Subject: Seagrass planting vehicle

We restore seagrass meadows from small boats, and divers are too slow and too costly. We need a tethered, open-frame underwater ROV on skids that lands on the seabed, puts seed into the sediment and moves on. We expect to order 20 a year.

Each fill is 10 L of seed and bentonite slurry at 1.3 kg/L. Each planting takes about 4 mL, placed 30 to 40 mm below the undersides of the skids, with the depth set by the crew. Plantings are 300 mm apart, one every 10 s. Our sediment resists the planting tool with up to 50 N. The seed needs 5 mm of clear passage and must come out whole. While travelling, the tool must stay at least 50 mm above the undersides of the skids.

It works in salt water down to 30 m, with electronics to IP68. Our tethers are 30 m long and end in a 20 A wet-mate plug with an M22 x 1.5 locking sleeve. They deliver 48 V at the vehicle, and it should average no more than 350 W. If power fails we haul it up by the tether, slurry included; allow 370 N.

Two people carry it, so it must weigh no more than 28 kg dry and empty, and fit a locker of 800 x 700 x 650 mm. No finger (12 mm) may reach a propeller. The crew must be able to flush the slurry line and change its wearing parts on the boat with hand tools.

The works cost should stay below €9,000, without tether and surface station.

You would build it in your own shop, with its mills, lathes, welding bay, router, printers and electronics bench. The usual suppliers for castings, mouldings, sheet metal, extrusions, rubber, coatings and circuit boards are within reach.

## Design

**What the seabed and the boat ask**

The slurry weighs 13 kg in air but only 10 x (1.30 - 1.025) = 2.75 kg, or 27 N, in sea water. The tool pushes down with 50 N, so the seabed pushes the vehicle up with 50 N. A vehicle trimmed to neutral when empty cannot resist that by weight. Ballast would use up the carrying limit, so thrust must hold it down.

The other loads are 3 bar at 30 m, 370 N at the lifting point, and the vehicle driving ahead with its tool still in the mud.

**Eight thrusters, four of them upright**

Two upright thrusters of 36 N would give 72 N, enough to hold down. But two abreast cannot correct the vehicle's pitch while it hops. Four, 296 mm apart fore and aft, can, and give 144 N. Four level ones at 45 degrees move it in any level direction, with up to 4 x 36 x cos 45 = 102 N ahead.

All eight at 17 A and 12 V would draw 1.6 kW, or 36 A from the tether with the converters' 5 % loss. Software therefore holds each 12 V board at 34 A, which still runs its two lift thrusters fully. The peak is (2 x 34 x 12 + 47) / 0.95 = 908 W, or 19 A.

**Decks that weigh nothing in water**

A welded aluminium frame needs a jig and sinks. Three 15 mm polyethylene decks weigh about 5.6 kg by estimate; the same mass of aluminium would weigh 3.5 kg under water. Each buoyancy tube gives about 1.3 kg of net lift, so that frame would need nearly three more. The decks are routed from sheet without tooling, which also serves the price.

Aluminium profiles, 20 x 20, join the lower decks. A level thruster sits 70 mm from its post and twists it with 36 x 0.07 = 2.5 N m, so each post stands in square sockets 5 mm deep. Printed PETG uprights join the upper decks and carry the lift thrusters. Profile legs and printed wedges lead down to polypropylene skis, cut from 8 mm sheet and bent hot.

**Two dry housings**

One 130 mm tube for all the electronics would be about 510 mm long, and the lower bay has 458 mm between its posts. We split it. Power electronics lie lengthwise below; computer and controls lie across the bow above.

The tubes are turned from 6061 with 4 mm walls. As a long tube, each buckles at 69,000 / 3.64 x (4/63)³ = 4.9 MPa, against 0.3 MPa at 30 m. The caps' 7 mm floors see 1.24 x 0.3 x (50/7)² = 19 MPa, about three times that at the ports, and yield at 240. Each cap has two O-rings. The two thruster converters sit on the 14 mm floor of the lower bow cap, with the sea on its other side.

**A nozzle that leaves its drive above the mud**

Lowering a rack with the nozzle would push teeth towards the seabed. A screw of 2 mm lead would turn at about 2,800 rpm to make the stroke in 1.3 s. Instead the rack stands still between an acetal plate and bridge, and a sealed servo climbs it with the carriage. A 28-tooth pinion of module 1.5 makes the 120 mm stroke in 327 degrees.

The rack's pitch line is 23 mm from the nozzle, so the carriage tilts on its 42 mm sleeves. At a friction of 0.3 the drive needs 50 / (1 - 2 x 0.3 x 23/42) = 75 N; it is rated at 90 N.

With the nozzle fully down, its tip is 146 mm below the bush. A 100 N side load bends the 12 x 6 mm stainless tube to 14,600 / 159 = 92 MPa, under half its yield. Plate, bridge and carriage are acetal, so no aluminium touches the stainless rods, rack or nozzle.

**Four millilitres at a time**

A gear pump would grind the seed, and a piston pump needs valves that seed can hold open. A hose squeezed by three rollers has neither, and shuts the line at rest. One turn sweeps 8.7 mL, less 0.85 mL under each roller; two roller pitches deliver 4.1 mL.

Against a blocked nozzle, 2 N m could make 2,000 N mm / (50 mm² x 27.5 mm) = 1.45 MPa, or 14 bar, before hose losses. The hose bears 4 bar, so a bought relief valve opens at 2.5. At that pressure the slurry takes only 0.35 N m; the rest of the torque is there to squeeze the hose.

The bag covers 310 x 260 mm. Ten litres stand about 133 mm high in a 142 mm bay, and it is filled through the top deck's window.

**Hauling it up**

The eye bolt sits on a 45 x 10 mm aluminium bar across the bow uprights. Over 334 mm between rods, 370 N bends it with 30.9 N m; across the eye's hole that is 30,900 / 608 = 51 MPa, and 6061-T6 yields at 240. Four M4 rods, at 11 MPa each, take the load down to the middle deck, so it does not hang on screws in printed plastic.

**Making twenty a year**

- Brackets, mounts and saddles are printed in PETG. A mould for each would be spread over 20 to 80 pieces a year.
- The 160 pairs of thruster guards are sintered in nylon, which needs no supports under their rings.
- Trays, leg plates and the stern plate are laser-cut aluminium, the bent ones folded afterwards.
- Pump and injector blocks are milled acetal; the servo stand is milled aluminium.
- Rods, nozzle, bushes, spool and caps are turned. Rack and pinion have cut teeth.
- Profiles, ABS pipe and lifting bar are sawn.
- Thrusters, servos, connectors, cameras, converters and bag are bought.

**Cables, assembly and service**

Every lead ends at a keyed plug outside its housing, so each housing is wired, closed and vacuum-tested on the bench. Legs, injector, pump and corner thrusters go onto the bottom deck first. The middle deck follows with its uprights, then the lower housing from starboard, bag, top deck, floats, upper housing and skis.

For a fuse, two bands, two cradle screws and the plugs free the lower housing. The pump's track comes off with two screws; with its clips and end fittings off as well, the hose draws out. Quick couplings open the line for flushing.

**Check against the brief**

- Locker: met, about 705 x 626 x 564 mm over guards, ski tips and clamps.
- Mass: 23 to 24 kg by estimate; to be weighed.
- 30 m and IP68: tubes and caps have ample margin; seals and floats to be pressure-tested. Servos, cameras, locator, vent plugs and tether connectors still need their makers' rating for 30 m.
- Tether: M22 x 1.5 met; 19 A peak within 20 A while the software limit works, even with 10 % converter loss; if it acts too slowly, it must be set lower. The 350 W average is to be tested.
- 10 L fill: not shown. 133 mm in a 142 mm bay leaves 9 mm, less the lacing's knots; how far the full bag bulges is to be tested, and if it jams, the bag must be wider. Dose: 4.1 mL calculated, to be calibrated.
- Depth: met on firm ground, 40 mm with the stop collar on the plate and 30 mm with it 10 mm higher. If the skis sink, the seed goes deeper.
- 50 N push: the drive meets it by calculation, 75 N needed of 90 N. The nozzle is 90 mm ahead of the middle, so the bow lift thrusters must hold 50 x 238/296 = 40 N in reverse, of 72 N forward; their thrust that way is to be tested.
- Tool clearance: met, 70 mm. The nozzle camera's mount hangs lower, at 47 mm; if you count it as tool, it must rise 3 mm.
- Clear passage: met, 5.5 mm at the narrowest. Whole seed after the rollers: to be tested, as they shut the hose on it; if it cracks, the pump must change.
- Planting every 10 s at 300 mm: the tool takes 2 x 1.3 + 0.9 = 3.5 s; the hop is to be tested.
- Fingers: met; the guards' slots are under 10 mm wide.
- 370 N lift: bar and rods met; the deck joints are to be load-tested.
- Flushing on the boat: met, through the quick couplings. Hose change: hand tools are enough; access in the built frame is to be tried.
- Price: not costed, and must be before release. Routed decks, prints without tooling, stock profile and pipe, and catalogue thrusters serve it.

Still open: there is no drop weight, so a full vehicle without power stays down until hauled up, as the brief allows. The eye is ahead of the centre of mass, so it hangs bow up; you have yet to say whether that will do, and if not, it needs a stern bridle. A leak only warns the computer, whose surfacing is to be tested. There is no anode; stainless screws in aluminium rely on jointing paste, so anodes must be added.

design.py (build123d, millimetres) builds the pieces and their assembly, and ends with product, the parts list, where each made piece names the folder of its shop programs. Its other words: bodies: what moves as one, the first standing still; joins: how the copies of a body hold; joints: a tree, each at 0 in the pose drawn; stops: copies that meet at the end of a range; couples: gears, screws, belts and cables; cables: drawn only; order: each copy with the way it comes from, and how far; show: about six seconds of the product at work; digs: goes into the ground; carries: the load of its use; yearly: how many are made in a year; spec: the ratings, loads, sizes and flows of such a product; drives: what moves each axis; tools: tool points with their payload; balances: it walks, flies, swims or balances. Part 1 of 4:

FILE: design.py
"""Tethered seagrass-planting ROV on skis: three decks, eight guarded thrusters, two dry housings and a seed injector.

x runs toward the bow (the curled ski tips), y to port, z up from the dock.
"""

import functools
from collections import defaultdict
from math import acos, asin, cos, degrees, hypot, pi, radians, sin, sqrt, tan

from build123d import *


# ---------------------------------------------------------------- sizes

# Fasteners
PITCH = {2.5: 0.45, 3: 0.5, 4: 0.7, 5: 0.8, 8: 1.25, 10: 1.5, 12: 1.75, 16: 2}
CLEAR = {2.5: 2.9, 3: 3.4, 4: 4.5, 5: 5.5, 8: 8.5}
SINK = 2.24  # head of an ISO 10642 screw, in diameters
PILOT = 0.8  # hole for a screw that forms its own thread, in diameters
LEAD_IN = 0.5
WASHER_D, WASHER_BORE, WASHER_T = 15, 5.3, 1.2  # ISO 7093 M5, wide against the creep of the decks
ROD_WASHER_D, ROD_WASHER_BORE, ROD_WASHER_T = 12, 4.3, 1  # ISO 7093 M4

# Decks
DECK_L, DECK_W, DECK_T, DECK_R, DECK_EDGE = 520, 350, 15, 20, 1
TOP_DECK_L, TOP_DECK_X = 494, -7
BOTTOM_Z, MIDDLE_Z, TOP_Z = 129, 296, 453  # undersides
BOTTOM_TOP, MIDDLE_TOP, TOP_TOP = (z + DECK_T for z in (BOTTOM_Z, MIDDLE_Z, TOP_Z))
LOWER_BAY, UPPER_BAY = MIDDLE_Z - BOTTOM_TOP, TOP_Z - MIDDLE_TOP
DECK_SCREW_D, DECK_SCREW_REACH = 4.8, 12

# Posts and legs: 20 series slotted profile, slot 6
CELL, CORE_D, PROFILE_R, PROFILE_TAP = 20, 4.2, 1.5, 16
SLOT_MOUTH, SLOT_LIP, SLOT_W, SLOT_DEPTH, SLOT_FLOOR = 6.2, 1.8, 11, 6, 5.6
POSTS = {-1: (-234, 150), 1: (244, 157)}  # aft and bow pair
POST_SEAT, POST_SEAT_W, POST_SEAT_R = 5, 20.2, 1.6  # square sockets in both decks hold each post against its thruster's twist
POST_Z, POST_L = BOTTOM_TOP - POST_SEAT, LOWER_BAY + 2 * POST_SEAT
LEG_XS, LEG_Y, LEG_L = (-191, 138), 147, 84
LEG_PLATE_L, LEG_PLATE_W, LEG_PLATE_T, LEG_PLATE_R = 54, 26, 3, 3
LEG_Z = BOTTOM_Z - LEG_PLATE_T - LEG_L
LEG_CORES = (-CELL / 2, CELL / 2)
LEG_HOLLOW = [(6, 2.6), (2.7, 5.9), (2.7, 8.2)]  # a quarter of the chamber between the cores

SKI_W, SKI_T, SKI_CANT, SKI_K = 78, 8, 25, 0.5
SKI_FLAT = (-287, 225)
TAIL_R, TAIL_ANGLE, TAIL_L, TAIL_CORNER = 100, 17, 14, 10
TIP_R, TIP_ANGLE, TIP_W = 200, 37, 44
TIP_ARC = radians(TIP_ANGLE) * (TIP_R + SKI_K * SKI_T)
TIP_TAPER_R = (TIP_ARC**2 + ((SKI_W - TIP_W) / 2) ** 2) / (SKI_W - TIP_W)
TIP_SLOPE = asin(TIP_ARC / TIP_TAPER_R)
TIP_NOSE_L = TIP_W / 2 * (1 - sin(TIP_SLOPE)) / cos(TIP_SLOPE)
SKI_SEAT_Z = SKI_W / 2 * sin(radians(SKI_CANT)) + SKI_T * cos(radians(SKI_CANT))
FOOT_L, FOOT_W, FOOT_H, FOOT_GRIP = 54, 24, LEG_Z - SKI_SEAT_Z, 6
SKI_SCREWS = (-21, 21)
SKI_HOLES = [x + dx for x in LEG_XS for dx in SKI_SCREWS]

# Buoyancy tubes: 2 inch schedule 40 pipe. With its bag empty the vehicle floats, and the pouches trim it to neutral; with 10 L it is about 30 N heavy,
# sits on its skis to plant, and rises on 144 N of lift thrust or is hauled up by the tether
FLOAT_D, FLOAT_WALL, FLOAT_L = 60.3, 3.9, 580
FLOAT_X, FLOAT_Y, FLOAT_Z = -9, 154, 524
FLOAT_CAP_D, FLOAT_CAP_L, FLOAT_CAP_END, FLOAT_CAP_BORE, FLOAT_CAP_R = 72, 26, 5, 60.4, 2
FLOAT_CAP_PANEL_D, FLOAT_CAP_PANEL = 58, 0.6
FLOAT_BAND_SPAN, BAND_W, BAND_T, BAND_TAIL = 448, 12.7, 0.7, 20
SADDLE_W, SADDLE_GAP, SADDLE_R, SADDLE_RISE = 42, 5, 6, FLOAT_Z - TOP_TOP
SADDLE_SIDE = [(-40, 0), (-12, 0), (-8, SADDLE_GAP), (8, SADDLE_GAP), (8, 35), (-8, 35), (-18, 22), (-40, 22)]
SADDLE_SCREWS = [(-26, -11), (-26, 11)]

# Thruster, bought whole, with guards of our own: z along its axis toward the nose, x toward its pad, origin in the middle of the duct
DUCT_L, LIP_R, SKIRT_R, THROAT_R, HUB_R = 54, 48.5, 45.5, 39, 20
PAD_X, PAD_Z, PAD_PCD, PAD_TAP = 50, -2, 19, 7
PAD_HOLES = [(PAD_PCD / 2 * a, PAD_PCD / 2 * b) for a, b in ((1, 0), (0, 1), (-1, 0), (0, -1))]
ARM_END_R, ARM_END_W, ARM_SEAT_Z, ARM_SCREW_Z, ARM_SCREW_R, ARM_T = 44.5, 7, 12, 17, 46.5, 4
BASE_Z, WEB_Z, NOSE_Z, NOSE_TIP_Z = 19, (24, 27), 29, 79
NOSE_SCREW_R, NOSE_SCREW_Z = 14.5, 40
TAIL_RING_Z, TAIL_WEB_Z, TAIL_Z, TAIL_TIP_Z, VANE_T = -10, -23, -26, -50, 2.5
SHAFT_D, SHAFT_BORE, STEM_D, STEM_Z, COLLAR_L, END_FLOAT = 5, 5.1, 10, (0, 28), 6, 0.2
STATOR_R, STATOR_Z, STATOR_TEETH, LEAD_R, LEAD_Z = 14, (4, 14), 9, 11, 40
CAN_R, CAN_Z, CAN_END_T, MAGNETS = 17.5, (-6, 18), 4, 12
PROP_R, PROP_PITCH, PROP_Z, PROP_END_T, BLADES = 38, 72, 1, 3, 3
BLADE_ROWS = [(18.5, 25, 3), (25, 29, 2.6), (32, 31, 2.1), (39, 28, 1.7)]  # radius, chord, thickness
GUARD_R, GUARD_T, SPOKES, SPOKE_W, EAR_R, EAR_SCREW_R, EAR_Z = 51, 3, 12, 2.6, 60, 53.5, (25, 30)
INLET_ROWS, INLET_TOP_Z = [(24.5, 29.5), (31.5, 36.5), (38.5, 44)], 52
LEAD_SLOT_W = 8  # open to the guard's collar, so that the guard goes on over a cable that has its plug on
OUTLET_ROWS, OUTLET_TIP_Z = [(8.5, 15), (17, 24), (26, 33), (35, 42)], -56

# Thruster places
LIFT_X, LIFT_Y, LIFT_Z = 148, 262, 388
UPRIGHT_W, UPRIGHT_T, OUTRIGGER_W, OUTRIGGER_GRIP, UPRIGHT_SCREWS = 38, 16, 30, 10, (-9, 9)
UPRIGHT_Y = DECK_W / 2 - UPRIGHT_T / 2
TUNNEL_D, BRIDGE_LAYER = 6, 0.2  # for the head and the key of a thruster's M3 screw
OUTRIGGER_Y, OUTRIGGER_Z = LIFT_Y - PAD_X - UPRIGHT_Y, LIFT_Z + PAD_Z - MIDDLE_TOP
VECTOR_ANGLE, VECTOR_Z = 45, 218
MOUNT_REACH, MOUNT_T, MOUNT_H, MOUNT_GRIP, MOUNT_SCREWS = 20, 14, 56, 6, (-20, 20)
POST_CROSS_HOLES = [VECTOR_Z - POST_Z + z for z in MOUNT_SCREWS]

# Lifting eye for the shackle of the tether's grip: its bar lies across the bow uprights, and tie rods lead the load down to the middle deck
BAR_L, BAR_W, BAR_T = 348, 45, 10
BAR_TOP = TOP_TOP + BAR_T
TIE_ROD_D, TIE_ROD_PROUD, TIE_ROD_GAP = 4, 8, 1
TIE_ROD_XS = [side * ((PAD_PCD + TUNNEL_D + TIE_ROD_D) / 2 + TIE_ROD_GAP) for side in (-1, 1)]  # outside the tunnels, so that a thruster comes off with the rods in place
TIE_RODS = [(LIFT_X + dx, sy * UPRIGHT_Y) for sy in (-1, 1) for dx in TIE_ROD_XS]
EYE_THREAD, EYE_SHANK, EYE_BORE, EYE_WIRE, EYE_COLLAR, EYE_Z = 8, 22, 20, 8, (20, 6), 19

# Housings: z out of the cap that carries the cables, y up, origin on its outer face
HULL_D, HULL_BORE, HULL_STOCK_BORE = 130, 122, 120
MOUTH_D, MOUTH_L, SEAT_D, SEAT_L, SEAT_LEAD = 125, 10, 123, 31, 3  # the wider mouth takes the O-rings past the screw holes unsqueezed
MOUTH_LEAD = (1.5, 0.5)  # length and width of its lead-in
LOWER_L, LOWER_X, LOWER_Y, LOWER_Z = 298, -102, -107, 215
UPPER_L, UPPER_X, UPPER_Z = 258, 282, 380
FLANGE_T, CAP_L, PLUG_D, POCKET_D, PLUG_LEAD = 7, 35, 122.85, 100, (2, 0.6)
SPIGOT_D, SPIGOT_L, SPIGOT_LEAD = 124.85, 9.5, 1  # fills the mouth under the screws
GROOVE_D, GROOVE_W, GROOVE_ZS, SEAL_CORD = 118.2, 4, (-23, -29.5), 3  # O-rings 116 x 3, stretched by a fiftieth and squeezed by a fifth
NOTCH_D, NOTCH_W, NOTCH_DEPTH = 20, 3, 4  # a blade in two opposite notches of a flange prises the cap off its seals
NOTCHES = [(side * (HULL_D / 2 + NOTCH_D / 2 - NOTCH_DEPTH), 0) for side in (-1, 1)]
CAP_SCREW_Z, CAP_SCREW_ANGLES, CAP_SCREW_TAP = -13, (30, 150, 270), 6.5
# Every lead ends outside in a keyed plug with a screwed sleeve, so a housing is wired, closed and vacuum-tested on the bench, and comes out with no cable on it
TETHER_THREAD, TETHER_NOSE_L = (22, 1.5), 14  # for the locking sleeves at both ends of the tether lead
PORT_R, PORT_PLAY, PORT_IN, TETHER_STEM = 37, 0.2, 14, 16
SMALL_SHELL, LINK_SHELL = (10, 16, 12), (12, 18, 16)  # of a bulkhead connector: thread of its stem, hexagon, thread for the sleeve
SHELL_HEX_L, SHELL_NOSE_Z, SHELL_PITCH, SHELL_WALL, SHELL_RECESS, SHELL_KEY = 6, 18, 1, 1.5, 7, 1.5
SLEEVE_Z, SLEEVE_WALL, SLEEVE_FLUTES, BOOT_Z, PLUG_END = (8, 24), 2, 8, 30, 40
LINK_D, LINK_CORES_D, SIGNAL_D = 7.5, 5.7, 4  # the link has 2 x 0.75 and 14 x 0.14 mm2
LOWER_VENT, LOWER_LINK_PORT, UPPER_VENT, SENSOR_PORT, LINK_PORT = 7, 2, 6, 1, 0
LOWER_PORTS = [(PORT_R * cos(radians(a)), PORT_R * sin(radians(a))) for a in range(18, 360, 36)]
UPPER_PORTS = [(PORT_R * cos(pi * k / 8), PORT_R * sin(pi * k / 8)) for k in range(1, 16, 2)]
TRAY_SCREWS, CAP_TAP = [(-53.5, 10), (53.5, 10)], 9

# Cradles of the lower housing: x away from the housing, origin on its axis under the band
CRADLE_INSET, CRADLE_BACK, CRADLE_FLARE, CRADLE_L, CRADLE_FOOT_L = 21, 12, 8, 41, 30
CRADLE_EDGE, CRADLE_LAND, CRADLE_BORE_R, CRADLE_WINDOW, BAND_OFFSET = 6, 30, 56, 56, 2.5
HULL_BAND_R = HULL_D / 2 + BAND_OFFSET
CRADLE_STOP_PLAY = 1  # between shoulder and end cap: the decks shrink more than the housing in the cold
CRADLE_FOOT_WS = (66, 62)  # upper, lower
CRADLE_UP, CRADLE_DOWN = MIDDLE_Z - LOWER_Z, BOTTOM_TOP - LOWER_Z
CRADLE_BOLT, CRADLE_BOLT_GRIP, CRADLE_SCREWS = (37, 53), 8, [(47, 23), (63, 23)]
CHAIR_Y, CHAIR_W, CHAIR_LIP, CHAIR_BAND_Y, CHAIR_SCREWS = 118, 20, 16, 100, [(-70, 0), (-54, 0)]
CHAIR_STOP_T, CHAIR_STOP_R, CHAIR_STOP_PLAY = 4, 58, 0.3  # a shoulder outside each cap keeps the upper housing from sliding

# Trays and electronics: x away from the cap, origin under the tray at the plug's end
TRAY_T, TRAY_W, TRAY_BEND_R, TRAY_K, TRAY_TAB, TRAY_TAB_H, TRAY_NOTCH = 2, 120, 2, 0.38, (48, 58), 16, 16
TRAY_FOOT_R = 60.5
LOWER_ROOM, UPPER_ROOM = (length + 2 * FLANGE_T - 2 * CAP_L for length in (LOWER_L, UPPER_L))  # between the plugs
LOWER_TRAY_L, UPPER_TRAY_L = 200, UPPER_ROOM - 4
STANDOFF_L, STANDOFF_D, PCB_T, PCB_R, PCB_HOLE = 10, 4.2, 1.6, 3, 3.2
BUS_L, BUS_W, BUS_XS = 115, 96, (26, 36)  # one above the tray, one below
BUS_HOLES = [(x, y) for x in (5, BUS_L - 5) for y in (5 - BUS_W / 2, BUS_W / 2 - 5)]
ESC_X, ESC_YS, ESC_L, ESC_W, ESC_H = 26, (-33, -11, 11, 33), 32, 17, 8
ESC_PINS = [(11, 4.5, 2), (11, -4.5, 2), (3, -4, 1), (0, -4, 1)]  # x, y and hole of plus, minus, pulse and its return
BUS_PLUGS = {"supply": (BUS_L, 0), "link": (93, -31), "link supply": (106, -18), "chain": (107, 24), "data": (94, 34), "leak": (94, 22)}
POLE_PITCH = 7.2  # XT60
# The thrusters' two quarter bricks lie on thermal paste on the bow cap, whose other side is in the sea: 20 W lost in each warms it by 11 K
CONVERTER_SIZE, CONVERTER_Y, CONVERTER_SOCKET_X, COLD_PLATE_T = (58, 37, 13), 19.5, 20, 14
CONVERTER_HOLES = [(x, y) for x in (-23.6, 23.6) for y in (-13.1, 13.1)]  # quarter-brick pattern
CONVERTER_TAPS = [(x, y + side * CONVERTER_Y) for side in (-1, 1) for x, y in CONVERTER_HOLES]
SMALL_CONVERTER_AT, SMALL_CONVERTER_SIZE, SMALL_CONVERTER_EAR_T, SMALL_CONVERTER_HOLES = (170, -34), (34, 26, 12), 3, [(-21, 0), (21, 0)]
CONTROL_L, CONTROL_W, CONTROL_X = 100, 90, 30
CONTROL_HOLES = [(x, y) for x in (5, CONTROL_L - 5) for y in (5 - CONTROL_W / 2, CONTROL_W / 2 - 5)]
CONTROL_PLUGS = {"link": (14, -18), "injector": (12, 12), "pump": (12, 27), "sensor": (32, -38), "computer": (92, -20), "modem": (92, 4), "leak": (92, 24)}
COMPUTER_X, COMPUTER_HOLES = 64, [(x, y) for x in (0, 58) for y in (-24.5, 24.5)]
MODEM_X, MODEM_HOLES = 175, [(-11, -24), (11, 24)]
IMU_X, IMU_HOLES = 176, [(0, -13), (0, 13)]
GROMMET_BORE, GROMMET_HOLE, GROMMET_D, GROMMET_LIP = 16, 20, 25, 2
LOWER_GROMMETS, UPPER_GROMMETS = [(168, 38)], [(146, -24), (146, 24)]

# Injector: the rack stands still between the decks, and the servo climbs it with the carriage, so only the nozzle goes below the plate
# Plate, bridge and carriage are acetal, so that the stainless rods, rack and nozzle touch no aluminium in the sea
NOZZLE_X, STROKE, NOZZLE_TIP_Z = 90, 120, 70
NOZZLE_D, NOZZLE_BORE, NOZZLE_SHANK_D = 12, 6, 11.9
OUTLET_D, OUTLET_RISE = 5.5, 6  # two side outlets above the closed tip, which cannot core the sediment
POINT_L, POINT_END_D, POINT_SPIGOT_D, POINT_SPIGOT_L, POINT_SEAT_D = 4, 1.5, 6.54, 3.2, 6.5
SOCKET_D, SOCKET_L, NOZZLE_SEAL_D, NOZZLE_SEAL_GAP = 11.95, 14, 8, 1.2  # O-ring 8 x 1.5, squeezed by a fifth
PLANTER_T, PLANTER_PLATE, PLANTER_DRAIN = 15, (105, 40, 186, 182, 8), (155, 90, 30, 50, 6)
PLANTER_SCREWS = [(21, -30), (21, 84), (190, -30), (190, 110)]
GUIDE_BORE, GUIDE_D, GUIDE_L, GUIDE_LIP, GUIDE_SPIGOT_D, GUIDE_SEAT_D = 12.15, 24, 18, (14, 6), 17.95, 18  # the nozzle's bush
GUIDE_FLANGE_D, GUIDE_FLANGE_T, GUIDE_SCREW_R = 44, 6, 17
GUIDE_SCREWS = [(GUIDE_SCREW_R * cos(radians(a)), GUIDE_SCREW_R * sin(radians(a))) for a in (60, 180, 300)]
ROD_D, ROD_YS, ROD_TAP, ROD_SEAT_D = 10, (-26, 26), 13, 10.05
PLATE_SEAT, BRIDGE_SEAT = 9, 3  # how deep rods and rack stand in each
ROD_SCREW = 5
DEPTH_COLLAR_D, DEPTH_COLLAR_L = 24, 9  # with it on the plate the outlets go 40 below the soles, and it is clamped higher for less
SLEEVE_D, SLEEVE_SEAT, SLEEVE_BORE, SLEEVE_FLANGE_D, SLEEVE_END = 14.05, 14, 10.2, 18, 3
CIRCLIP_BORE, CIRCLIP_D, CIRCLIP_T, CIRCLIP_GROOVE_W = 13.4, 17, 1, 1.1  # DIN 471, 14 x 1
CARRIAGE_X, CARRIAGE_W, CARRIAGE_H, CARRIAGE_R = (-19, 11), 72, 36, 4
CARRIAGE_Z = BOTTOM_Z + DEPTH_COLLAR_L + SLEEVE_END + STROKE
BARB_Z, PORT_THREAD, PORT_TAP = 20, (10, 1), 11.5
BARB_LAND, BARB_L = 10, 15
NIPPLE_THREAD_L, NIPPLE_HEX, NIPPLE_D, NIPPLE_END, LATCH_GROOVE = 10, (14, 5), 9.5, 19, (8, 8, 10)  # quick coupling; the groove's diameter and its two ends
COUPLING_D, COUPLING_Z, LATCH_REACH = 18, (6, 30), 13
SET_SCREW, SET_SCREW_L, SET_SCREW_Z = 5, 12, 6
NECK_D, NECK_W = 10.1, 5.2  # the set screw stands in this groove of the nozzle, and keeps it however the acetal creeps
BRIDGE_OUTLINE, BRIDGE_T, BRIDGE_GAP = (20, 0, 80, 74, 5), 8, 3
BRIDGE_Z = CARRIAGE_Z + CARRIAGE_H + SLEEVE_END
ROD_Z, ROD_L = BOTTOM_Z - PLATE_SEAT, BRIDGE_Z - BOTTOM_Z + PLATE_SEAT + BRIDGE_SEAT
MODULE, TEETH, PRESSURE_ANGLE, BACKLASH, GEAR_W = 1.5, 28, 20, 0.2, 10
PINION_R, PINION_RISE, PINION_BORE, HORN_SEAT_D, HORN_SEAT = MODULE * TEETH / 2, 15, 6, 20.1, 1
RACK_BACK, RACK_H, RACK_SCREW_X = 12.5, 12, 5  # its pitch line is 23 from the nozzle, which is guided over 84 or more
RACK_SEAT = (RACK_BACK + RACK_H / 2, 0, RACK_H + 0.1, GEAR_W + 6, 2.5)
PINION_X, PINION_Z = RACK_BACK + RACK_H - MODULE + PINION_R, CARRIAGE_Z + PINION_RISE
RACK_GAPS = [PINION_Z - ROD_Z + pi * MODULE * k for k in range(-28, 4)]
SERVO_CASE, SERVO_W, SERVO_H, SERVO_R, SERVO_EAR_Z, SERVO_EAR_T = (-10, 30), 20, 38, 2.5, -10, 2.5  # standard servo
SERVO_HOLES = [(x, y) for x in (-14, 34) for y in (-5, 5)]
SERVO_WINDOW = (sum(SERVO_CASE) / 2, 0, SERVO_CASE[1] - SERVO_CASE[0] + 0.4, SERVO_W + 0.4, SERVO_R)
HORN_D, HORN_Z, HORN_HOLES = 20, (2, 6), [(7, 0), (0, 7), (-7, 0), (0, -7)]
SERVO_Y = GEAR_W / 2 - HORN_SEAT + HORN_Z[1]
STAND_T, STAND_END, STAND_GROOVE, STAND_GROOVE_W, STAND_SCREWS, STAND_TAP = -SERVO_EAR_Z, 40, 1.5, 10.1, (-9, 9), 13
STAND_Y, STAND_ROOT = SERVO_Y + STAND_T / 2, CARRIAGE_X[1] - STAND_GROOVE - PINION_X
STAND_OUTLINE = ((STAND_ROOT + STAND_END) / 2, 0, STAND_END - STAND_ROOT, 2 * PINION_RISE, 2)

# Metering pump: a turn sweeps 8.7 mL, less 0.85 under each roller, so that two roller pitches move 4.1 mL
PUMP_X, PUMP_Y, PUMP_AFT, PUMP_BOW, PUMP_W, PUMP_H, PUMP_R, PUMP_FLOOR = 76, 84, -44, 41, 92, 42, 2, 10.5
PUMP_OUTLINE = ((PUMP_AFT + PUMP_BOW) / 2, 0, PUMP_BOW - PUMP_AFT, PUMP_W, PUMP_R)
PUMP_BOLTS = [(x, side * y) for x, y in ((-37, 40), (-39, 12)) for side in (-1, 1)]
TRACK_R, TRACK_X, TRACK_H, TRACK_LEAD = 33.5, -18, 31.2, (6, 1.5)  # with the track off and its two screw clips slid off, the hose draws out toward the bow
TRACK_OUTLINE = ((TRACK_X + PUMP_BOW) / 2, 0, PUMP_BOW - TRACK_X, PUMP_W, PUMP_R)
TRACK_YS, TRACK_PIN_Z, TRACK_PIN_CORE, TRACK_PIN_SEAT, TRACK_PIN_HOLE = (-40, 40), 35, (3.8, 11), (3.95, 10), (4.1, 8)
INSERT_SEAT = (6, 13)
HOSE_D, HOSE_BORE, HOSE_WAY_D, HOSE_LEG = 12, 8, 12.5, BARB_LAND - PUMP_AFT
HOSE_R = TRACK_R - HOSE_D / 2
CLIP_BORE, CLIP_T, CLIP_W = 11.8, 0.7, 9
SPOOL_D, SPOOL_HUB_D, SPOOL_Z, SPOOL_STUB_D, SPOOL_STUB_L, SPOOL_BEARING_D = 57, 28, (3, 21, 26), 4.94, 6, 5
SPOOL_LIFT, ROLLERS, ROLLER_D, ROLLER_L, ROLLER_BORE, ROLLER_PIN_SEAT, ROLLER_R = 0.5, 3, 14, 17.6, 4.1, 3.97, 23.1  # the hose's two walls are squeezed from 4 to 3.4
DOSE_ANGLE = 2 * 360 / ROLLERS
HOSE_Z = PUMP_FLOOR + SPOOL_LIFT + (SPOOL_Z[0] + SPOOL_Z[1]) / 2
LID_T = -SERVO_EAR_Z
# The servo could make 14 bar against a blocked nozzle. A valve on the pump's outlet opens at 2.5, and drops the dose through the deck; the weakest hose bears 4
RELIEF_L, RELIEF_W, RELIEF_TOP, RELIEF_BONNET, RELIEF_SPILL_D, RELIEF_TAP = 36, 38, 12, (26, 24), 8, 11
RELIEF_AT, RELIEF_AXIS, RELIEF_SCREWS = (PUMP_X - HOSE_LEG - RELIEF_L / 2, PUMP_Y + HOSE_R), HOSE_Z - DECK_T, [(-12, -13), (-12, 13)]

# Cameras, locator and other fittings
POD_D, POD_L, POD_WALL = 26, 50, 20
# Sealed units are plain cylinders, each held in a slit bore that an M4 screw and its nut draw shut
PINCH_PLAY, PINCH_SLIT, PINCH_OFFSET, PINCH_GRIP, PINCH_EAR, PINCH_HEAD_D, PINCH_NUT_AF = 0.1, 1.5, 5, 14, 12, 8, 7.3
PINCH_EAR_W, BARREL_EAR_L, BARREL_SLIT_L, HOLDER_SLIT_L, MOUTH_SCREW_Z = 24, 20, 40, 70, -10
CAMERA_MOUNT_SIDE = [(-40, 0), (0, 0), (10, -15), (-14, -45), (-40, -18)]
CAMERA_MOUNT_Y, CAMERA_MOUNT_SCREWS = (-165, -5), [(-18, -140), (-18, -90), (-18, -14)]
CAMERA_MOUNT_VENT = (-35, -100, -23)  # the print floods and drains through it
NOZZLE_CAMERA, CAMERA_DIP, BARREL_L = (37, -45, -69), 45, 66
CAMERA_CABLE_WAY = 18  # through mount and deck, wide enough for the cable's plug
BRACKET_L, BRACKET_AXIS, BRACKET_SCREWS = 30, 24, [(0, -12), (0, 12)]
BOW_CAMERA = (241, 70)
# The tether comes down from its grip at the eye, through a cleat, to a socket with a locking thread; both lie athwart the deck, sheltered by the floats
TETHER_X, TETHER_SOCKET_Y, CLEAT_Y = 200, -50, 60
DUMMY_D, DUMMY_Z, DUMMY_END = 30, 3, 6
CLEAT_L, CLEAT_W, CLEAT_H, CLEAT_BORE, CLEAT_SCREWS = 38, 30, 12, 9.4, [(-12, 0), (12, 0)]
STERN_PLATE_X, STERN_PLATE_W, STERN_PLATE_T, STERN_PLATE_R, STERN_FOOT_L, STERN_RAMP_L, STERN_RAMP = -201, 136, 2, 2, 26, 34, 45
STERN_PLATE_SCREWS, HOLDER_SCREWS = [(14, -45), (14, 45)], [(6, -45), (6, 45)]
HOLDER_L, HOLDER_H, HOLDER_W, HOLDER_START, LOCATOR_D, LOCATOR_L, LOCATOR_AT = 36, 27, 140, 19, 20, 120, (22, 13.5)
CHOCK_X, CHOCK_Y, CHOCK_W, CHOCK_SCREWS = -179, 128, 64, [(-14, -18), (-14, 18)]
CHOCK_SIDE = [(0, 0), (0, 22), (-20, 44), (-46, 4), (-46, 0)]
HOOD_X, HOOD_Y, HOOD_W, HOOD_R, HOOD_T, HOOD_L, HOOD_SCREWS = -236, -40, 50, 60, 32, 28, [(8, -14), (8, 14)]
HOOD_RIB_ANGLE, HOOD_RIB = 35, 3  # keeps a tie from slipping off
# The bag lies empty. With 10 L it stands 133 high on this outline, in a bay of 142, and is filled in place through the top deck's window, aft of the cords
BAG_X, BAG_L, BAG_W, BAG_R, BAG_T, BAG_FILM, BAG_STRAP_XS = 25, 310, 260, 25, 14, 1, (-62, 160)
FILLER_AT, FILLER_D, FILLER_H = (-100, 30), 38, 8
BAG_SPOUT, TAP_D, TAP_L, TAP_KEY_Z, TAP_KEY = (-34, PUMP_Y - HOSE_R), 20, 44, -26, (5, 10, 18)
STRAP_W, STRAP_T, STRAP_REACH, STRAP_SLOT = 12, 1.5, 50, (18, 8)
STRAPS = [(-172.5, -DECK_W / 2, 0), (-29, -DECK_W / 2, 0), (48, -DECK_W / 2, 0), (-172.5, DECK_W / 2, 180), (80, DECK_W / 2, 180), (-DECK_L / 2, 82, -90)]
UPRIGHT_STRAP_Z, BUNDLE_AT, BUNDLE_RISE, MOTOR_CABLE_D = 332, (97, -145, 344), 25, 6
TIE_W, TIE_T, TIE_INSET, EDGE_STRAP_REACH = 3.6, 1.2, 10, 7
# Trim pouches: x, lowest and highest z, thickness; without their folds
SMALL_POUCH = [(24, 103, 108, 5), (30, 100, 117, 14), (44, 99, 131, 24), (60, 104, 137, 28), (81, 104, 137, 28), (96, 106, 135, 24), (105, 111, 128, 14), (108, 117, 122, 5)]
LARGE_POUCH = [(147, 115, 122, 6), (156, 108, 128, 18), (175, 96, 135, 30), (193, 80, 137, 36), (230, 64, 134, 36), (250, 67, 125, 30), (263, 82, 110, 18), (268, 93, 101, 6)]
TIE_XS = [row[0] for pouch in (SMALL_POUCH, LARGE_POUCH) for row in pouch[3:5]]
NET_XS, NET_Y = range(-90, 121, 35), 104
CORD_D, CORD_SLEEVE_D, CORD_SLEEVE_L = 3, 5, 26

# Frames that several pieces share
CORNERS = [(-1, -1), (1, -1), (1, 1), (-1, 1)]
CRADLES = [Pos(LOWER_X + CRADLE_INSET, LOWER_Y, LOWER_Z) * Rot(0, 0, 180), Pos(LOWER_X + LOWER_L + 2 * FLANGE_T - CRADLE_INSET, LOWER_Y, LOWER_Z)]
SADDLES = [Pos(FLOAT_X + sx * FLOAT_BAND_SPAN / 2, sy * FLOAT_Y, TOP_TOP) * Rot(0, 0, 90 - 90 * sx) for sx, sy in CORNERS]
CHAIRS = [Pos(UPPER_X, y, UPPER_Z) for y in (-CHAIR_Y, CHAIR_Y)]
CHOCKS = [Pos(CHOCK_X, y, MIDDLE_TOP) for y in (-CHOCK_Y, CHOCK_Y)]
HOOD = Pos(HOOD_X, HOOD_Y, MIDDLE_Z - HOOD_R)
STERN_PLATE = Pos(STERN_PLATE_X, 0, MIDDLE_TOP)
BOW_BRACKET, TETHER_BRACKET = Pos(*BOW_CAMERA, MIDDLE_Z) * Rot(180, 0, 0), Pos(TETHER_X, TETHER_SOCKET_Y, TOP_TOP) * Rot(0, 0, 90)
CLEAT, RELIEF = Pos(TETHER_X, CLEAT_Y, TOP_TOP), Pos(*RELIEF_AT, BOTTOM_TOP)
EDGE_TIES = [Pos(TOP_DECK_X - TOP_DECK_L / 2, y, TOP_Z) * Rot(0, 0, -90) for y in (26, 60)]
EDGE_STRAP = Pos(-211, -DECK_W / 2, BOTTOM_Z)
YELLOW_TIE = Pos(221, -DECK_W / 2, MIDDLE_Z)
BUNDLE = Pos(*BUNDLE_AT) * Rot(0, -BUNDLE_RISE, 0)
CORD_SLEEVES = [Pos(x, -NET_Y, z) * Rot(0, lean, 0) for x, z, lean in ((80, 362, 10), (99, 368, -12))]
STRAP_PLACES = [Pos(x, y, MIDDLE_Z) * Rot(0, 0, turn) for x, y, turn in STRAPS]


def spots(frames, points):
    """Plan positions of the points of each frame."""
    return [tuple(round(v, 3) for v in tuple((frame * Pos(*point)).position)[:2]) for frame in frames for point in points]


# Holes of the decks, all of one diameter, and their windows: x, y, length, width, corner radius
POST_HOLES = [(POSTS[sx][0], sy * POSTS[sx][1]) for sx, sy in CORNERS]
LEG_HOLES = [(x + dx, y) for y in (-LEG_Y, LEG_Y) for x in LEG_XS for dx in LEG_CORES]
UPRIGHT_HOLES = [(dx - LIFT_X, sy * UPRIGHT_Y) for sy in (-1, 1) for dx in UPRIGHT_SCREWS]
CRADLE_HOLES = spots(CRADLES, CRADLE_SCREWS)
BOTTOM_HOLES = POST_HOLES + LEG_HOLES + CRADLE_HOLES + PLANTER_SCREWS + CAMERA_MOUNT_SCREWS + [(x, TIE_INSET - DECK_W / 2) for x in TIE_XS]
BOTTOM_HOLES += spots([RELIEF], RELIEF_SCREWS)
MIDDLE_HOLES = (POST_HOLES + UPRIGHT_HOLES + CRADLE_HOLES + spots(CHAIRS, CHAIR_SCREWS) + spots(CHOCKS, CHOCK_SCREWS) + spots([HOOD], HOOD_SCREWS)
                + spots([STERN_PLATE], STERN_PLATE_SCREWS) + spots([BOW_BRACKET], BRACKET_SCREWS) + spots([YELLOW_TIE], [(0, TIE_INSET)]))
TOP_HOLES = UPRIGHT_HOLES + spots(SADDLES, SADDLE_SCREWS) + spots([TETHER_BRACKET], BRACKET_SCREWS) + [(x, y) for y in (-NET_Y, NET_Y) for x in NET_XS]
TOP_HOLES += spots(EDGE_TIES, [(0, TIE_INSET)]) + spots([CLEAT], CLEAT_SCREWS)
BOTTOM_WINDOWS = [(105.5, 46.5, 149, 171, 5), (-135, 50, 150, 130, 20), (-42, -45, 28, CAMERA_CABLE_WAY, 5), (*RELIEF_AT, 16, 16, 5)]  # planter, drain, camera cable, spill
BOTTOM_WINDOWS += [(*spots([EDGE_STRAP], [(0, EDGE_STRAP_REACH + STRAP_SLOT[1] / 2)])[0], *STRAP_SLOT, 3.5)]
MIDDLE_WINDOWS = [(-148, 0, 34, 90, 10), (188, -5, 18, 50, 5), (*BAG_SPOUT, 32, 48, 10), (-70, -30, 70, 100, 20), (20, -30, 60, 100, 20), (70, 80, 110, 40, 15)]  # cables, spout, drains
MIDDLE_WINDOWS += [(NOZZLE_X + BRIDGE_OUTLINE[0], 0, *(size + 2 * BRIDGE_GAP for size in BRIDGE_OUTLINE[2:4]), BRIDGE_OUTLINE[4] + BRIDGE_GAP)]  # the injector's bridge stands free in it
MIDDLE_WINDOWS += [(*spots([at], [(0, STRAP_REACH - STRAP_SLOT[1] / 2)])[0], *(STRAP_SLOT[::-1] if turn % 180 else STRAP_SLOT), 3.5) for at, (_, _, turn) in zip(STRAP_PLACES, STRAPS)]
MIDDLE_WINDOWS += [(x, side * (BAG_W + STRAP_SLOT[1]) / 2, *STRAP_SLOT, 3.5) for x in BAG_STRAP_XS for side in (-1, 1)]
POST_SEATS = [(*at, POST_SEAT_W, POST_SEAT_W, POST_SEAT_R) for at in POST_HOLES]
TOP_WINDOWS = [(0, 0, 360, 180, 30)]  # laced with cord over the bag


# ---------------------------------------------------------------- features

UP = (Align.CENTER, Align.CENTER, Align.MIN)
DOWN = (Align.CENTER, Align.CENTER, Align.MAX)


def facing(point, normal):
    """A place on a face, with z out of the material."""
    return Plane(origin=point, z_dir=normal).location


def bore(d, depth):
    Cylinder(d / 2, depth, align=DOWN, mode=Mode.SUBTRACT)


def countersink(d):
    Cone(0, d / 2, d / 2, align=DOWN, mode=Mode.SUBTRACT)


def drilled(d, depth):
    """A blind hole that ends in the point of a 118 degree drill."""
    bore(d, depth)
    with Locations((0, 0, -depth)):
        Cone(0, d / 2, d / 2 / tan(radians(59)), align=DOWN, mode=Mode.SUBTRACT)


def core_depth(d, depth, pitch=None):
    return depth + 3 * (pitch or PITCH[d])


def tapped(d, depth, pitch=None):
    bore(d, depth)
    drilled(d - (pitch or PITCH[d]), core_depth(d, depth, pitch))


def pilot(screw, depth):
    """Hole in a print for a thread-forming screw, with its lead-in."""
    bore(PILOT * screw, depth)
    countersink(PILOT * screw + 2 * LEAD_IN)


def insert_hole(d, length):
    bore(d + 1, length)
    bore(d + 0.4, length + 3)


def rounded(corners):
    """Face from corners (x, y) or (x, y, radius)."""
    with BuildSketch(mode=Mode.PRIVATE) as sketch:
        with BuildLine():
            Polyline([c[:2] for c in corners], close=True)
        make_face()
        for x, y, r in (c for c in corners if len(c) > 2 and c[2]):
            fillet(sketch.vertices().sort_by_distance((x, y, 0))[0], r)
    face = sketch.face()
    return face if face.normal_at().Z > 0 else -face


def turned(corners, mode=Mode.ADD):
    """Revolves an outline of (radius, z) corners about z."""
    revolve(Plane.XZ * rounded(corners), Axis.Z, mode=mode)


def prism(plane, corners, start, end, mode=Mode.ADD):
    """Extrudes an outline on a plane from start to end along the plane's normal."""
    extrude(plane.offset(start) * rounded(corners), end - start, dir=plane.z_dir, mode=mode)


def window(x, y, length, width, radius):
    return [(x + sx * length / 2, y + sy * width / 2, radius) for sx, sy in CORNERS]


# ---------------------------------------------------------------- frame


def deck(length, x, holes, windows, seats_in=None, rods=()):
    """seats_in: the face that takes the ends of the posts."""
    with BuildPart() as part:
        with BuildSketch(), Locations((x, 0)):
            RectangleRounded(length, DECK_W, DECK_R)
        extrude(amount=DECK_T)
        chamfer(part.edges().group_by(Axis.Z)[-1], DECK_EDGE)
        for opening in windows:
            prism(Plane.XY, window(*opening), 0, DECK_T, Mode.SUBTRACT)
        with Locations([(*hole, DECK_T) for hole in holes]):
            bore(CLEAR[5], DECK_T)
        for hole in rods:
            with Locations((*hole, DECK_T)):
                bore(CLEAR[TIE_ROD_D], DECK_T)
        for px, py, *size in POST_SEATS if seats_in else ():
            prism(seats_in, window(px, py, *size), -POST_SEAT, 0, Mode.SUBTRACT)
            mouth = window(px, py, POST_SEAT_W + 2 * LEAD_IN, POST_SEAT_W + 2 * LEAD_IN, POST_SEAT_R + LEAD_IN)
            loft([seats_in * rounded(mouth), seats_in.offset(-LEAD_IN) * rounded(window(px, py, *size))], mode=Mode.SUBTRACT)
    return part.part


def make_bottom_deck():
    return deck(DECK_L, 0, BOTTOM_HOLES, BOTTOM_WINDOWS, Plane.XY.offset(DECK_T))


def make_middle_deck():
    return deck(DECK_L, 0, MIDDLE_HOLES, MIDDLE_WINDOWS, -Plane.XY, TIE_RODS)


def make_top_deck():
    return deck(TOP_DECK_L, TOP_DECK_X, TOP_HOLES, TOP_WINDOWS, rods=TIE_RODS)


def profile_outline(cores):
    """Slotted profile round a row of cores, counter-clockwise."""
    half = [(SLOT_MOUTH / 2, 0), (SLOT_MOUTH / 2, SLOT_LIP), (SLOT_W / 2, SLOT_LIP), (SLOT_W / 2, SLOT_DEPTH - (SLOT_W - SLOT_FLOOR) / 2), (SLOT_FLOOR / 2, SLOT_DEPTH)]
    slot = [(-a, b) for a, b in half] + half[::-1]
    corners = []
    for turn, centres in ((0, cores), (90, cores[-1:]), (180, cores[::-1]), (270, cores[:1])):
        c, s = round(cos(radians(turn))), round(sin(radians(turn)))
        place = lambda x, a, b: (x + a * c - (b - CELL / 2) * s, a * s + (b - CELL / 2) * c)
        corners += [place(x, a, b) for x in centres for a, b in slot] + [(*place(centres[-1], CELL / 2, 0), PROFILE_R)]
    return corners


def profile_chambers(cores):
    half = LEG_HOLLOW + [(-x, y) for x, y in LEG_HOLLOW[::-1]]
    return [half + [(-x, -y) for x, y in half]] * (len(cores) - 1)


def profile(cores, length):
    with BuildPart(mode=Mode.PRIVATE) as part:
        prism(Plane.XY, profile_outline(cores), 0, length)
        for chamber in profile_chambers(cores):
            prism(Plane.XY, chamber, 0, length, Mode.SUBTRACT)
        with Locations([(x, 0, length) for x in cores]):
            bore(CORE_D, length)
        with Locations([facing((x, 0, z), (0, 0, way)) for x in cores for z, way in ((0, -1), (length, 1))]):
            bore(5, PROFILE_TAP)
    return part.part


def make_leg():
    return profile(LEG_CORES, LEG_L)


def make_post():
    blank = profile((0,), POST_L)
    with BuildPart() as part:
        add(blank)
        with Locations([facing((CELL / 2, 0, z), (1, 0, 0)) for z in POST_CROSS_HOLES]):
            bore(CLEAR[5], CELL)
    return part.part


def make_leg_plate():
    with BuildPart() as part:
        with BuildSketch():
            RectangleRounded(LEG_PLATE_L, LEG_PLATE_W, LEG_PLATE_R)
            with Locations([(x, 0) for x in LEG_CORES]):
                Circle(CLEAR[5] / 2, mode=Mode.SUBTRACT)
        extrude(amount=LEG_PLATE_T)
    return part.part


def make_ski_foot():
    """Wedge between a leg and its canted ski; +y is inboard."""
    drop = FOOT_W / 2 * tan(radians(SKI_CANT))
    with BuildPart() as part:
        with BuildSketch(Plane.XY.offset(FOOT_H)):
            RectangleRounded(FOOT_L, FOOT_W, LEG_PLATE_R)
        extrude(amount=LEAD_IN - FOOT_H - drop)
        split(bisect_by=Plane(Rot(-SKI_CANT, 0, 0)), keep=Keep.TOP)
        with Locations([(x, 0, FOOT_H) for x in LEG_CORES]):
            bore(CLEAR[5], FOOT_GRIP)
            with Locations((0, 0, -FOOT_GRIP)):
                bore(9.5, FOOT_H)
        with Locations([Rot(180 - SKI_CANT, 0, 0) * Pos(x, 0) for x in SKI_SCREWS]):
            insert_hole(4, 8)
    return part.part


def make_ski():
    """Cut flat and bent hot; z = 0 is the sole."""
    aft, bow = SKI_FLAT
    tail = Pos(aft, 0, TAIL_R + SKI_T) * Rot(0, TAIL_ANGLE, 0) * Pos(0, 0, -TAIL_R - SKI_T)
    tip = lambda share: Pos(bow, 0, TIP_R + SKI_T) * Rot(0, -TIP_ANGLE * share, 0) * Pos(0, 0, -TIP_R - SKI_T)
    section = lambda at, width: at * Plane.YZ.location * rounded(window(0, SKI_T / 2, width, SKI_T, 0))
    width = lambda share: SKI_W - 2 * (TIP_TAPER_R - sqrt(TIP_TAPER_R**2 - (share * TIP_ARC) ** 2))
    with BuildPart() as part:
        prism(Plane.XY, window((aft + bow) / 2, 0, bow - aft, SKI_W, 0), 0, SKI_T)
        revolve(section(Pos(aft, 0, 0), SKI_W), Axis((aft, 0, TAIL_R + SKI_T), (0, 1, 0)), TAIL_ANGLE)
        prism(Plane(tail), [(0, SKI_W / 2), (-TAIL_L, SKI_W / 2, TAIL_CORNER), (-TAIL_L, -SKI_W / 2, TAIL_CORNER), (0, -SKI_W / 2)], 0, SKI_T)
        loft([section(tip(k / 8), width(k / 8)) for k in range(9)])
        with BuildSketch(Plane(tip(1))):
            with BuildLine():
                ThreePointArc((0, -TIP_W / 2), (TIP_NOSE_L, 0), (0, TIP_W / 2))
                Line((0, TIP_W / 2), (0, -TIP_W / 2))
            make_face()
        extrude(amount=SKI_T)
        with Locations([facing((x, 0, 0), (0, 0, -1)) for x in SKI_HOLES]):
            bore(CLEAR[4], SKI_T)
            countersink(4 * SINK)
    return part.part


def upright():
    """Joins the upper decks and carries a lift thruster on its outrigger; +y is outboard."""
    half, z = OUTRIGGER_W / 2, OUTRIGGER_Z
    with BuildPart(mode=Mode.PRIVATE) as part:
        Box(UPRIGHT_W, UPRIGHT_T, UPPER_BAY, align=UP)
        chamfer(part.edges().filter_by(Axis.Z), 1)
        prism(Plane.YZ, [(UPRIGHT_T / 2, z - 42), (OUTRIGGER_Y, z - half), (OUTRIGGER_Y, z + half), (UPRIGHT_T / 2, z + 24)], -half, half)
        with Locations([facing((a, OUTRIGGER_Y - OUTRIGGER_GRIP, z + b), (0, -1, 0)) for a, b in PAD_HOLES]):
            bore(CLEAR[3], OUTRIGGER_GRIP)
            Cylinder(TUNNEL_D / 2, OUTRIGGER_Y, align=UP, mode=Mode.SUBTRACT)
            Box(TUNNEL_D, CLEAR[3], BRIDGE_LAYER, align=DOWN, mode=Mode.SUBTRACT)  # two crossed bridges carry the screw's seat over the tunnel
            Box(CLEAR[3], CLEAR[3], 2 * BRIDGE_LAYER, align=DOWN, mode=Mode.SUBTRACT)
    return part.part


def make_upright():
    """Aft: screwed to both decks."""
    blank = upright()
    with BuildPart() as part:
        add(blank)
        with Locations([facing((x, 0, end), (0, 0, way)) for x in UPRIGHT_SCREWS for end, way in ((0, -1), (UPPER_BAY, 1))]):
            insert_hole(5, 10)
        for sign, height in ((1, OUTRIGGER_Z + 34), (-1, OUTRIGGER_Z - 50)):  # lightening pockets
            prism(Plane.XZ, [(-8, height - sign * 6, 2), (8, height - sign * 6, 2), (0, height + sign * 9, 2)], -UPRIGHT_T / 2 + 4, UPRIGHT_T / 2, Mode.SUBTRACT)
    return part.part


def make_blue_upright():
    """At the bow: the tie rods pass through it and clamp it between the decks."""
    blank = upright()
    with BuildPart() as part:
        add(blank)
        with Locations([(x, 0, UPPER_BAY) for x in TIE_ROD_XS]):
            bore(CLEAR[TIE_ROD_D], UPPER_BAY)
    return part.part


LIFTING_BAR_HOLES = [(x - LIFT_X, y, CLEAR[TIE_ROD_D]) for x, y in TIE_RODS] + [(0, 0, CLEAR[EYE_THREAD])]


def make_lifting_bar():
    with BuildPart() as part:
        Box(BAR_W, BAR_L, BAR_T, align=UP)
        for x, y, d in LIFTING_BAR_HOLES:
            with Locations((x, y, BAR_T)):
                bore(d, BAR_T)
    return part.part


def make_lifting_eye():
    """z = 0 is under its collar."""
    collar_d, collar_t = EYE_COLLAR
    with BuildPart() as part:
        turned([(0, -EYE_SHANK), (EYE_THREAD / 2 - 1, -EYE_SHANK), (EYE_THREAD / 2, 1 - EYE_SHANK), (EYE_THREAD / 2, 0), (collar_d / 2, 0), (collar_d / 2, collar_t / 2), (EYE_WIRE / 2 + 1, collar_t), (0, collar_t)])
        with Locations((0, 0, EYE_Z)):
            Torus((EYE_BORE + EYE_WIRE) / 2, EYE_WIRE / 2, rotation=(90, 0, 0))
    return part.part


def mount_pad():
    """The face of a corner mount that a thruster is screwed to."""
    return Rot(0, 0, VECTOR_ANGLE) * Pos(MOUNT_REACH, 0, 0) * Rot(0, 90, 0)


def make_corner_mount():
    """Sits on the outer corner of a post and turns a thruster to the vector angle."""
    face, back = CELL / 2, CELL / 2 + MOUNT_T
    corner = MOUNT_REACH * sqrt(2) - back
    with BuildPart() as part:
        prism(Plane.XY, [(face, -face), (back, -face, 4), (back, corner), (corner, back), (corner - 2, back), (-face, face + 4, 2), (-face, face), (face, face)], -MOUNT_H / 2, MOUNT_H / 2)
        with Locations([facing((face, 0, z), (-1, 0, 0)) for z in MOUNT_SCREWS]):
            insert_hole(5, 10)
        with Locations([mount_pad() * Pos(a, b, -MOUNT_GRIP) * Rot(180, 0, 0) for a, b in PAD_HOLES]):
            bore(CLEAR[3], MOUNT_GRIP)
            countersink(3 * SINK)
            Cylinder(3 * SINK / 2, CELL, align=UP, mode=Mode.SUBTRACT)
    return part.part


# ---------------------------------------------------------------- buoyancy


def make_float_pipe():
    with BuildPart() as part:
        with BuildSketch():
            Circle(FLOAT_D / 2)
            Circle(FLOAT_D / 2 - FLOAT_WALL, mode=Mode.SUBTRACT)
        extrude(amount=FLOAT_L / 2, both=True)
    return part.part


def make_float_cap():
    """z = 0 is the closed end."""
    with BuildPart() as part:
        Cylinder(FLOAT_CAP_D / 2, FLOAT_CAP_L, align=UP)
        fillet(part.edges().group_by(Axis.Z)[0], FLOAT_CAP_R)
        with Locations((0, 0, FLOAT_CAP_L)):
            bore(FLOAT_CAP_BORE, FLOAT_CAP_L - FLOAT_CAP_END)
        with Locations(Rot(180, 0, 0)):
            bore(FLOAT_CAP_PANEL_D, FLOAT_CAP_PANEL)
        chamfer(part.edges().group_by(Axis.Z)[-1], 1)
    return part.part

def make_saddle():
    """The band passes under its overhanging seat; +x is toward the tube's end."""
    with BuildPart() as part:
        prism(Plane.XZ, SADDLE_SIDE, -SADDLE_W / 2, SADDLE_W / 2)
        fillet(part.edges().filter_by(Axis.X).filter_by_position(Axis.Z, SADDLE_GAP - 0.1, SADDLE_GAP + 0.1), SADDLE_R + 0.5)
        with Locations((0, 0, SADDLE_RISE)):
            Cylinder(FLOAT_D / 2, FLOAT_D * 2, rotation=(0, 90, 0), mode=Mode.SUBTRACT)
        with Locations([facing((*at, 0), (0, 0, -1)) for at in SADDLE_SCREWS]):
            pilot(DECK_SCREW_D, DECK_SCREW_REACH)
    return part.part


def worm_drive(radius):
    """Housing and hexagon head of a band clamp's screw, on top of a band of that radius about z."""
    with Locations((0, radius + BAND_T / 2, 0)):
        Box(18, 4, BAND_W + 1, align=(Align.CENTER, Align.MIN, Align.CENTER))
    with Locations(Pos(0, radius + 5, 0) * Rot(0, 90, 0)):
        Cylinder(4.5, 16)
    extrude(Plane.YZ.offset(8) * rounded([(radius + 5 + 4 * cos(k * pi / 3), 4 * sin(k * pi / 3)) for k in range(6)]), 6, dir=(1, 0, 0))


def band_slots(radius, start):
    with PolarLocations(radius, 12, start, degrees(12 * 3.5 / radius)):
        Box(4, 1.4, BAND_W / 2, mode=Mode.SUBTRACT)


def make_float_band():
    """Worm-drive clamp as drawn up round a tube and its saddle."""
    r, corner = FLOAT_D / 2, Vector(SADDLE_W / 2 - SADDLE_R, SADDLE_GAP + SADDLE_R - SADDLE_RISE)
    lean = degrees(acos((r - SADDLE_R) / corner.length) - acos(corner.X / corner.length))
    out, down = Vector(1, 0).rotate(Axis.Z, lean), Vector(0, -1)
    with BuildPart() as part:
        with BuildSketch():
            for grow, mode in ((BAND_T, Mode.ADD), (0, Mode.SUBTRACT)):
                with BuildLine():
                    side = Line(corner + out * (SADDLE_R + grow), out * (r + grow))
                    TangentArc(side @ 1, (0, r + grow), tangent=side % 1)
                    heel = TangentArc(side @ 0, corner + down * (SADDLE_R + grow), tangent=-(side % 0))
                    Line(heel @ 1, (0, (heel @ 1).Y))
                    mirror(about=Plane.YZ)
                make_face(mode=mode)
        extrude(amount=BAND_W / 2, both=True)
        band_slots(r, 115)
        worm_drive(r)
        with Locations((0, r + 2 * BAND_T, 0)):  # the spare end of the band
            Box(BAND_TAIL, BAND_T, BAND_W, align=(Align.MAX, Align.MIN, Align.CENTER))
    return part.part


def make_hull_band():
    with BuildPart() as part:
        Cylinder(HULL_BAND_R + BAND_T, BAND_W)
        Cylinder(HULL_BAND_R, BAND_W, mode=Mode.SUBTRACT)
        band_slots(HULL_BAND_R, 104)
        worm_drive(HULL_BAND_R)
    return part.part


# ---------------------------------------------------------------- thruster


def duct_outside(gap=0.0):
    """Outer line of the duct from outlet to inlet, or of the room that it needs."""
    return [(SKIRT_R + gap, -DUCT_L / 2), (SKIRT_R + gap, 1 - gap, 12), (LIP_R + gap, 10 - gap, 12), (LIP_R + gap, DUCT_L / 2)]


def make_duct():
    end = DUCT_L / 2
    with BuildPart() as part:
        turned([*duct_outside(), (LIP_R - 3, end), (THROAT_R, end - 8, 20), (THROAT_R, 8 - end, 24), (SKIRT_R - 2.5, -end)])
        chamfer(part.edges().group_by(Axis.Z)[-1].sort_by(SortBy.RADIUS)[-1], 1)
        # Mounting pad with four M3 threads on a 19 circle
        prism(Plane.YZ, [(0, PAD_Z - 19, 6), (17, PAD_Z, 6), (5, PAD_Z + 15, 6), (5, 23, 3), (-5, 23, 3), (-5, PAD_Z + 15, 6), (-17, PAD_Z, 6)], THROAT_R + 2, PAD_X)
        with Locations([facing((PAD_X, a, PAD_Z + b), (1, 0, 0)) for a, b in PAD_HOLES]):
            bore(3, PAD_TAP)
        # Ring for the tail cone, on four vanes
        turned([(0, TAIL_Z), (HUB_R, TAIL_Z), (HUB_R, TAIL_RING_Z), (HUB_R - 2, TAIL_RING_Z), (HUB_R - 2, TAIL_WEB_Z), (0, TAIL_WEB_Z)])
        with BuildSketch(Plane.XY.offset(TAIL_Z + 2)), PolarLocations(31, 4, 45):
            RectangleRounded(24, VANE_T, 0.5)
        extrude(amount=11)
        # Recesses and screw holes for the arms of the motor base
        with Locations((0, 0, ARM_SEAT_Z)), PolarLocations(ARM_END_R - 5, 4):
            Box(10, ARM_END_W + 0.4, DUCT_L, align=UP, mode=Mode.SUBTRACT)
        with Locations([Rot(0, 0, a) * facing((ARM_SCREW_R, 0, ARM_SCREW_Z), (1, 0, 0)) for a in range(0, 360, 90)]):
            bore(2.5, 4)
            Cylinder(2.4, 5, align=UP, mode=Mode.SUBTRACT)
    return part.part


def make_tail_cone():
    with BuildPart() as part:
        with BuildSketch(Plane.XZ):
            with BuildLine():
                Polyline((0, TAIL_TIP_Z), (0, TAIL_Z), (HUB_R, TAIL_Z))
                RadiusArc((HUB_R, TAIL_Z), (0, TAIL_TIP_Z), 42)
            make_face()
        revolve()
    return part.part


def make_motor_base():
    """Hub with the bearing tube and four swept arms."""
    with BuildPart() as part:
        for angle in range(0, 360, 90):
            arm = Plane.YZ.rotated((0, 0, angle))
            loft([arm.offset(r) * rounded(window(0, z, ARM_T, 10, 1.6)) for r, z in ((HUB_R - 1.5, BASE_Z + 5), (THROAT_R + 1, ARM_SCREW_Z))])
            prism(Plane.XZ.rotated((0, 0, angle)), [(THROAT_R, ARM_SEAT_Z), (ARM_END_R, ARM_SEAT_Z), (ARM_END_R, ARM_SEAT_Z + 12), (THROAT_R, ARM_SEAT_Z + 9)], -ARM_END_W / 2, ARM_END_W / 2)
        turned([(SHAFT_BORE / 2, STEM_Z[0]), (STEM_D / 2, STEM_Z[0]), (STEM_D / 2, STATOR_Z[1]), (6, STATOR_Z[1]), (6, WEB_Z[0]), (HUB_R - 2, WEB_Z[0]), (HUB_R - 2, BASE_Z), (HUB_R, BASE_Z),
                (HUB_R, NOSE_Z), (HUB_R - 2, NOSE_Z), (HUB_R - 2, WEB_Z[1]), (6, WEB_Z[1]), (6, STEM_Z[1]), (SHAFT_BORE / 2, STEM_Z[1])])
        with Locations((0, 0, NOSE_Z)), PolarLocations(NOSE_SCREW_R, 2, 90):
            Cylinder(4, NOSE_Z - BASE_Z, align=DOWN)
            bore(2.9, NOSE_Z - BASE_Z)
        with Locations((LEAD_R, 0, NOSE_Z)):
            bore(6.6, NOSE_Z - BASE_Z)
        with Locations([Rot(0, 0, a) * facing((ARM_END_R, 0, ARM_SCREW_Z), (1, 0, 0)) for a in range(0, 360, 90)]):
            bore(2.2, 8.5)
    return part.part


def make_nose_cone():
    shoulder = LEAD_Z + 5
    with BuildPart() as part:
        with BuildSketch(Plane.XZ):
            with BuildLine():
                Polyline((0, NOSE_TIP_Z), (0, NOSE_TIP_Z - 12), (HUB_R - 3, shoulder), (HUB_R - 3, NOSE_Z), (HUB_R, NOSE_Z), (HUB_R, shoulder))
                Spline((HUB_R, shoulder), (HUB_R - 5, NOSE_TIP_Z - 13), (0, NOSE_TIP_Z), tangents=[(0, 1), (-1, 0.15)])
            make_face()
        revolve()
        with PolarLocations(NOSE_SCREW_R, 2, 90):
            with Locations((0, 0, NOSE_Z)):
                Cylinder(4.4, 24, align=UP)
                Box(2.6, 8.8, 18, align=(Align.MIN, Align.CENTER, Align.MIN))
            with Locations((0, 0, NOSE_SCREW_Z)):
                bore(3.2, NOSE_SCREW_Z - NOSE_Z)
                Cylinder(3.1, NOSE_TIP_Z, align=UP, mode=Mode.SUBTRACT)
        prism(Plane.YZ, window(0, NOSE_Z, 7, 2 * (LEAD_Z - NOSE_Z) + 7, 3), HUB_R - 6, HUB_R, Mode.SUBTRACT)  # goes over the motor's cable
        with Locations((0, 0, shoulder + 7)), PolarLocations(HUB_R - 4, 6):  # the motor floods through these
            Box(12, 1.6, 5, mode=Mode.SUBTRACT)
    return part.part


def make_right_propeller():
    end = CAN_Z[0] - PROP_END_T
    with BuildPart() as blade:
        for r, chord, thickness in BLADE_ROWS:
            with BuildSketch(Plane.YZ.offset(r)), Locations(Pos(0, PROP_Z) * Rot(0, 0, degrees(asin(PROP_PITCH / hypot(PROP_PITCH, 2 * pi * r))))):
                with BuildLine(mode=Mode.PRIVATE) as foil:
                    back = ThreePointArc((-chord / 2, 0.5), (0, thickness / 2), (chord / 2, 0.5))
                    face = ThreePointArc((chord / 2, -0.5), (0, -thickness / 2), (-chord / 2, -0.5))
                    Line(back @ 1, face @ 0)
                    Line(face @ 1, back @ 0)
                add(Face(foil.wire()))
        loft()
        Cylinder(PROP_R, DUCT_L, mode=Mode.INTERSECT)
    with BuildPart() as part:
        with Locations((0, 0, end)):
            Cylinder(HUB_R, CAN_Z[1] - end, align=UP)
        with PolarLocations(0, BLADES):
            add(blade.part)
        with Locations((0, 0, CAN_Z[1])):
            bore(2 * CAN_R, CAN_Z[1] - CAN_Z[0])
    return part.part


def make_left_propeller():
    right = make_right_propeller()
    with BuildPart() as part:
        add(mirror(right, Plane.XZ, mode=Mode.PRIVATE))
    return part.part


def grille(rows):
    """Openings between the rings and spokes of a guard, seen along its axis."""
    with BuildSketch(mode=Mode.PRIVATE) as sketch:
        for inner, outer in rows[::-1]:
            Circle(outer)
            Circle(inner, mode=Mode.SUBTRACT)
        with PolarLocations(GUARD_R / 2, SPOKES, 180 / SPOKES):
            Rectangle(GUARD_R, SPOKE_W, mode=Mode.SUBTRACT)
    return sketch.sketch


def ear(side, half):
    return [(-half, side * (SKIRT_R - 4)), (half, side * (SKIRT_R - 4)), (2, side * EAR_R), (-2, side * EAR_R)]


def make_inlet_guard():
    lip, collar = DUCT_L / 2, HUB_R + 0.6
    with BuildPart() as part:
        turned([(collar, INLET_TOP_Z), (collar + 2.5, INLET_TOP_Z), (LIP_R - 1, EAR_Z[1] + 1), (GUARD_R, EAR_Z[1]), (GUARD_R, lip), (LIP_R - 3, lip), (LIP_R - 3, lip + 2), (collar, INLET_TOP_Z - GUARD_T)])
        extrude(grille(INLET_ROWS), INLET_TOP_Z + 1, mode=Mode.SUBTRACT)
        with BuildSketch(Plane.XY.offset(EAR_Z[0])):
            Circle(GUARD_R)
            add([rounded(ear(side, 22)) for side in (-1, 1)])
            Circle(LIP_R + 0.2, mode=Mode.SUBTRACT)
        extrude(amount=EAR_Z[1] - EAR_Z[0])
        with Locations((0, 0, EAR_Z[1])), PolarLocations(EAR_SCREW_R, 2, 90):
            bore(3.2, EAR_Z[1] - EAR_Z[0])
        with Locations(facing((GUARD_R, 0, LEAD_Z), (1, 0, 0))):  # the motor cable leaves here
            bore(LEAD_SLOT_W, GUARD_R - HUB_R)
        prism(Plane.YZ, window(0, INLET_TOP_Z, LEAD_SLOT_W, 2 * (INLET_TOP_Z - LEAD_Z), 0), 0, GUARD_R, Mode.SUBTRACT)
    return part.part
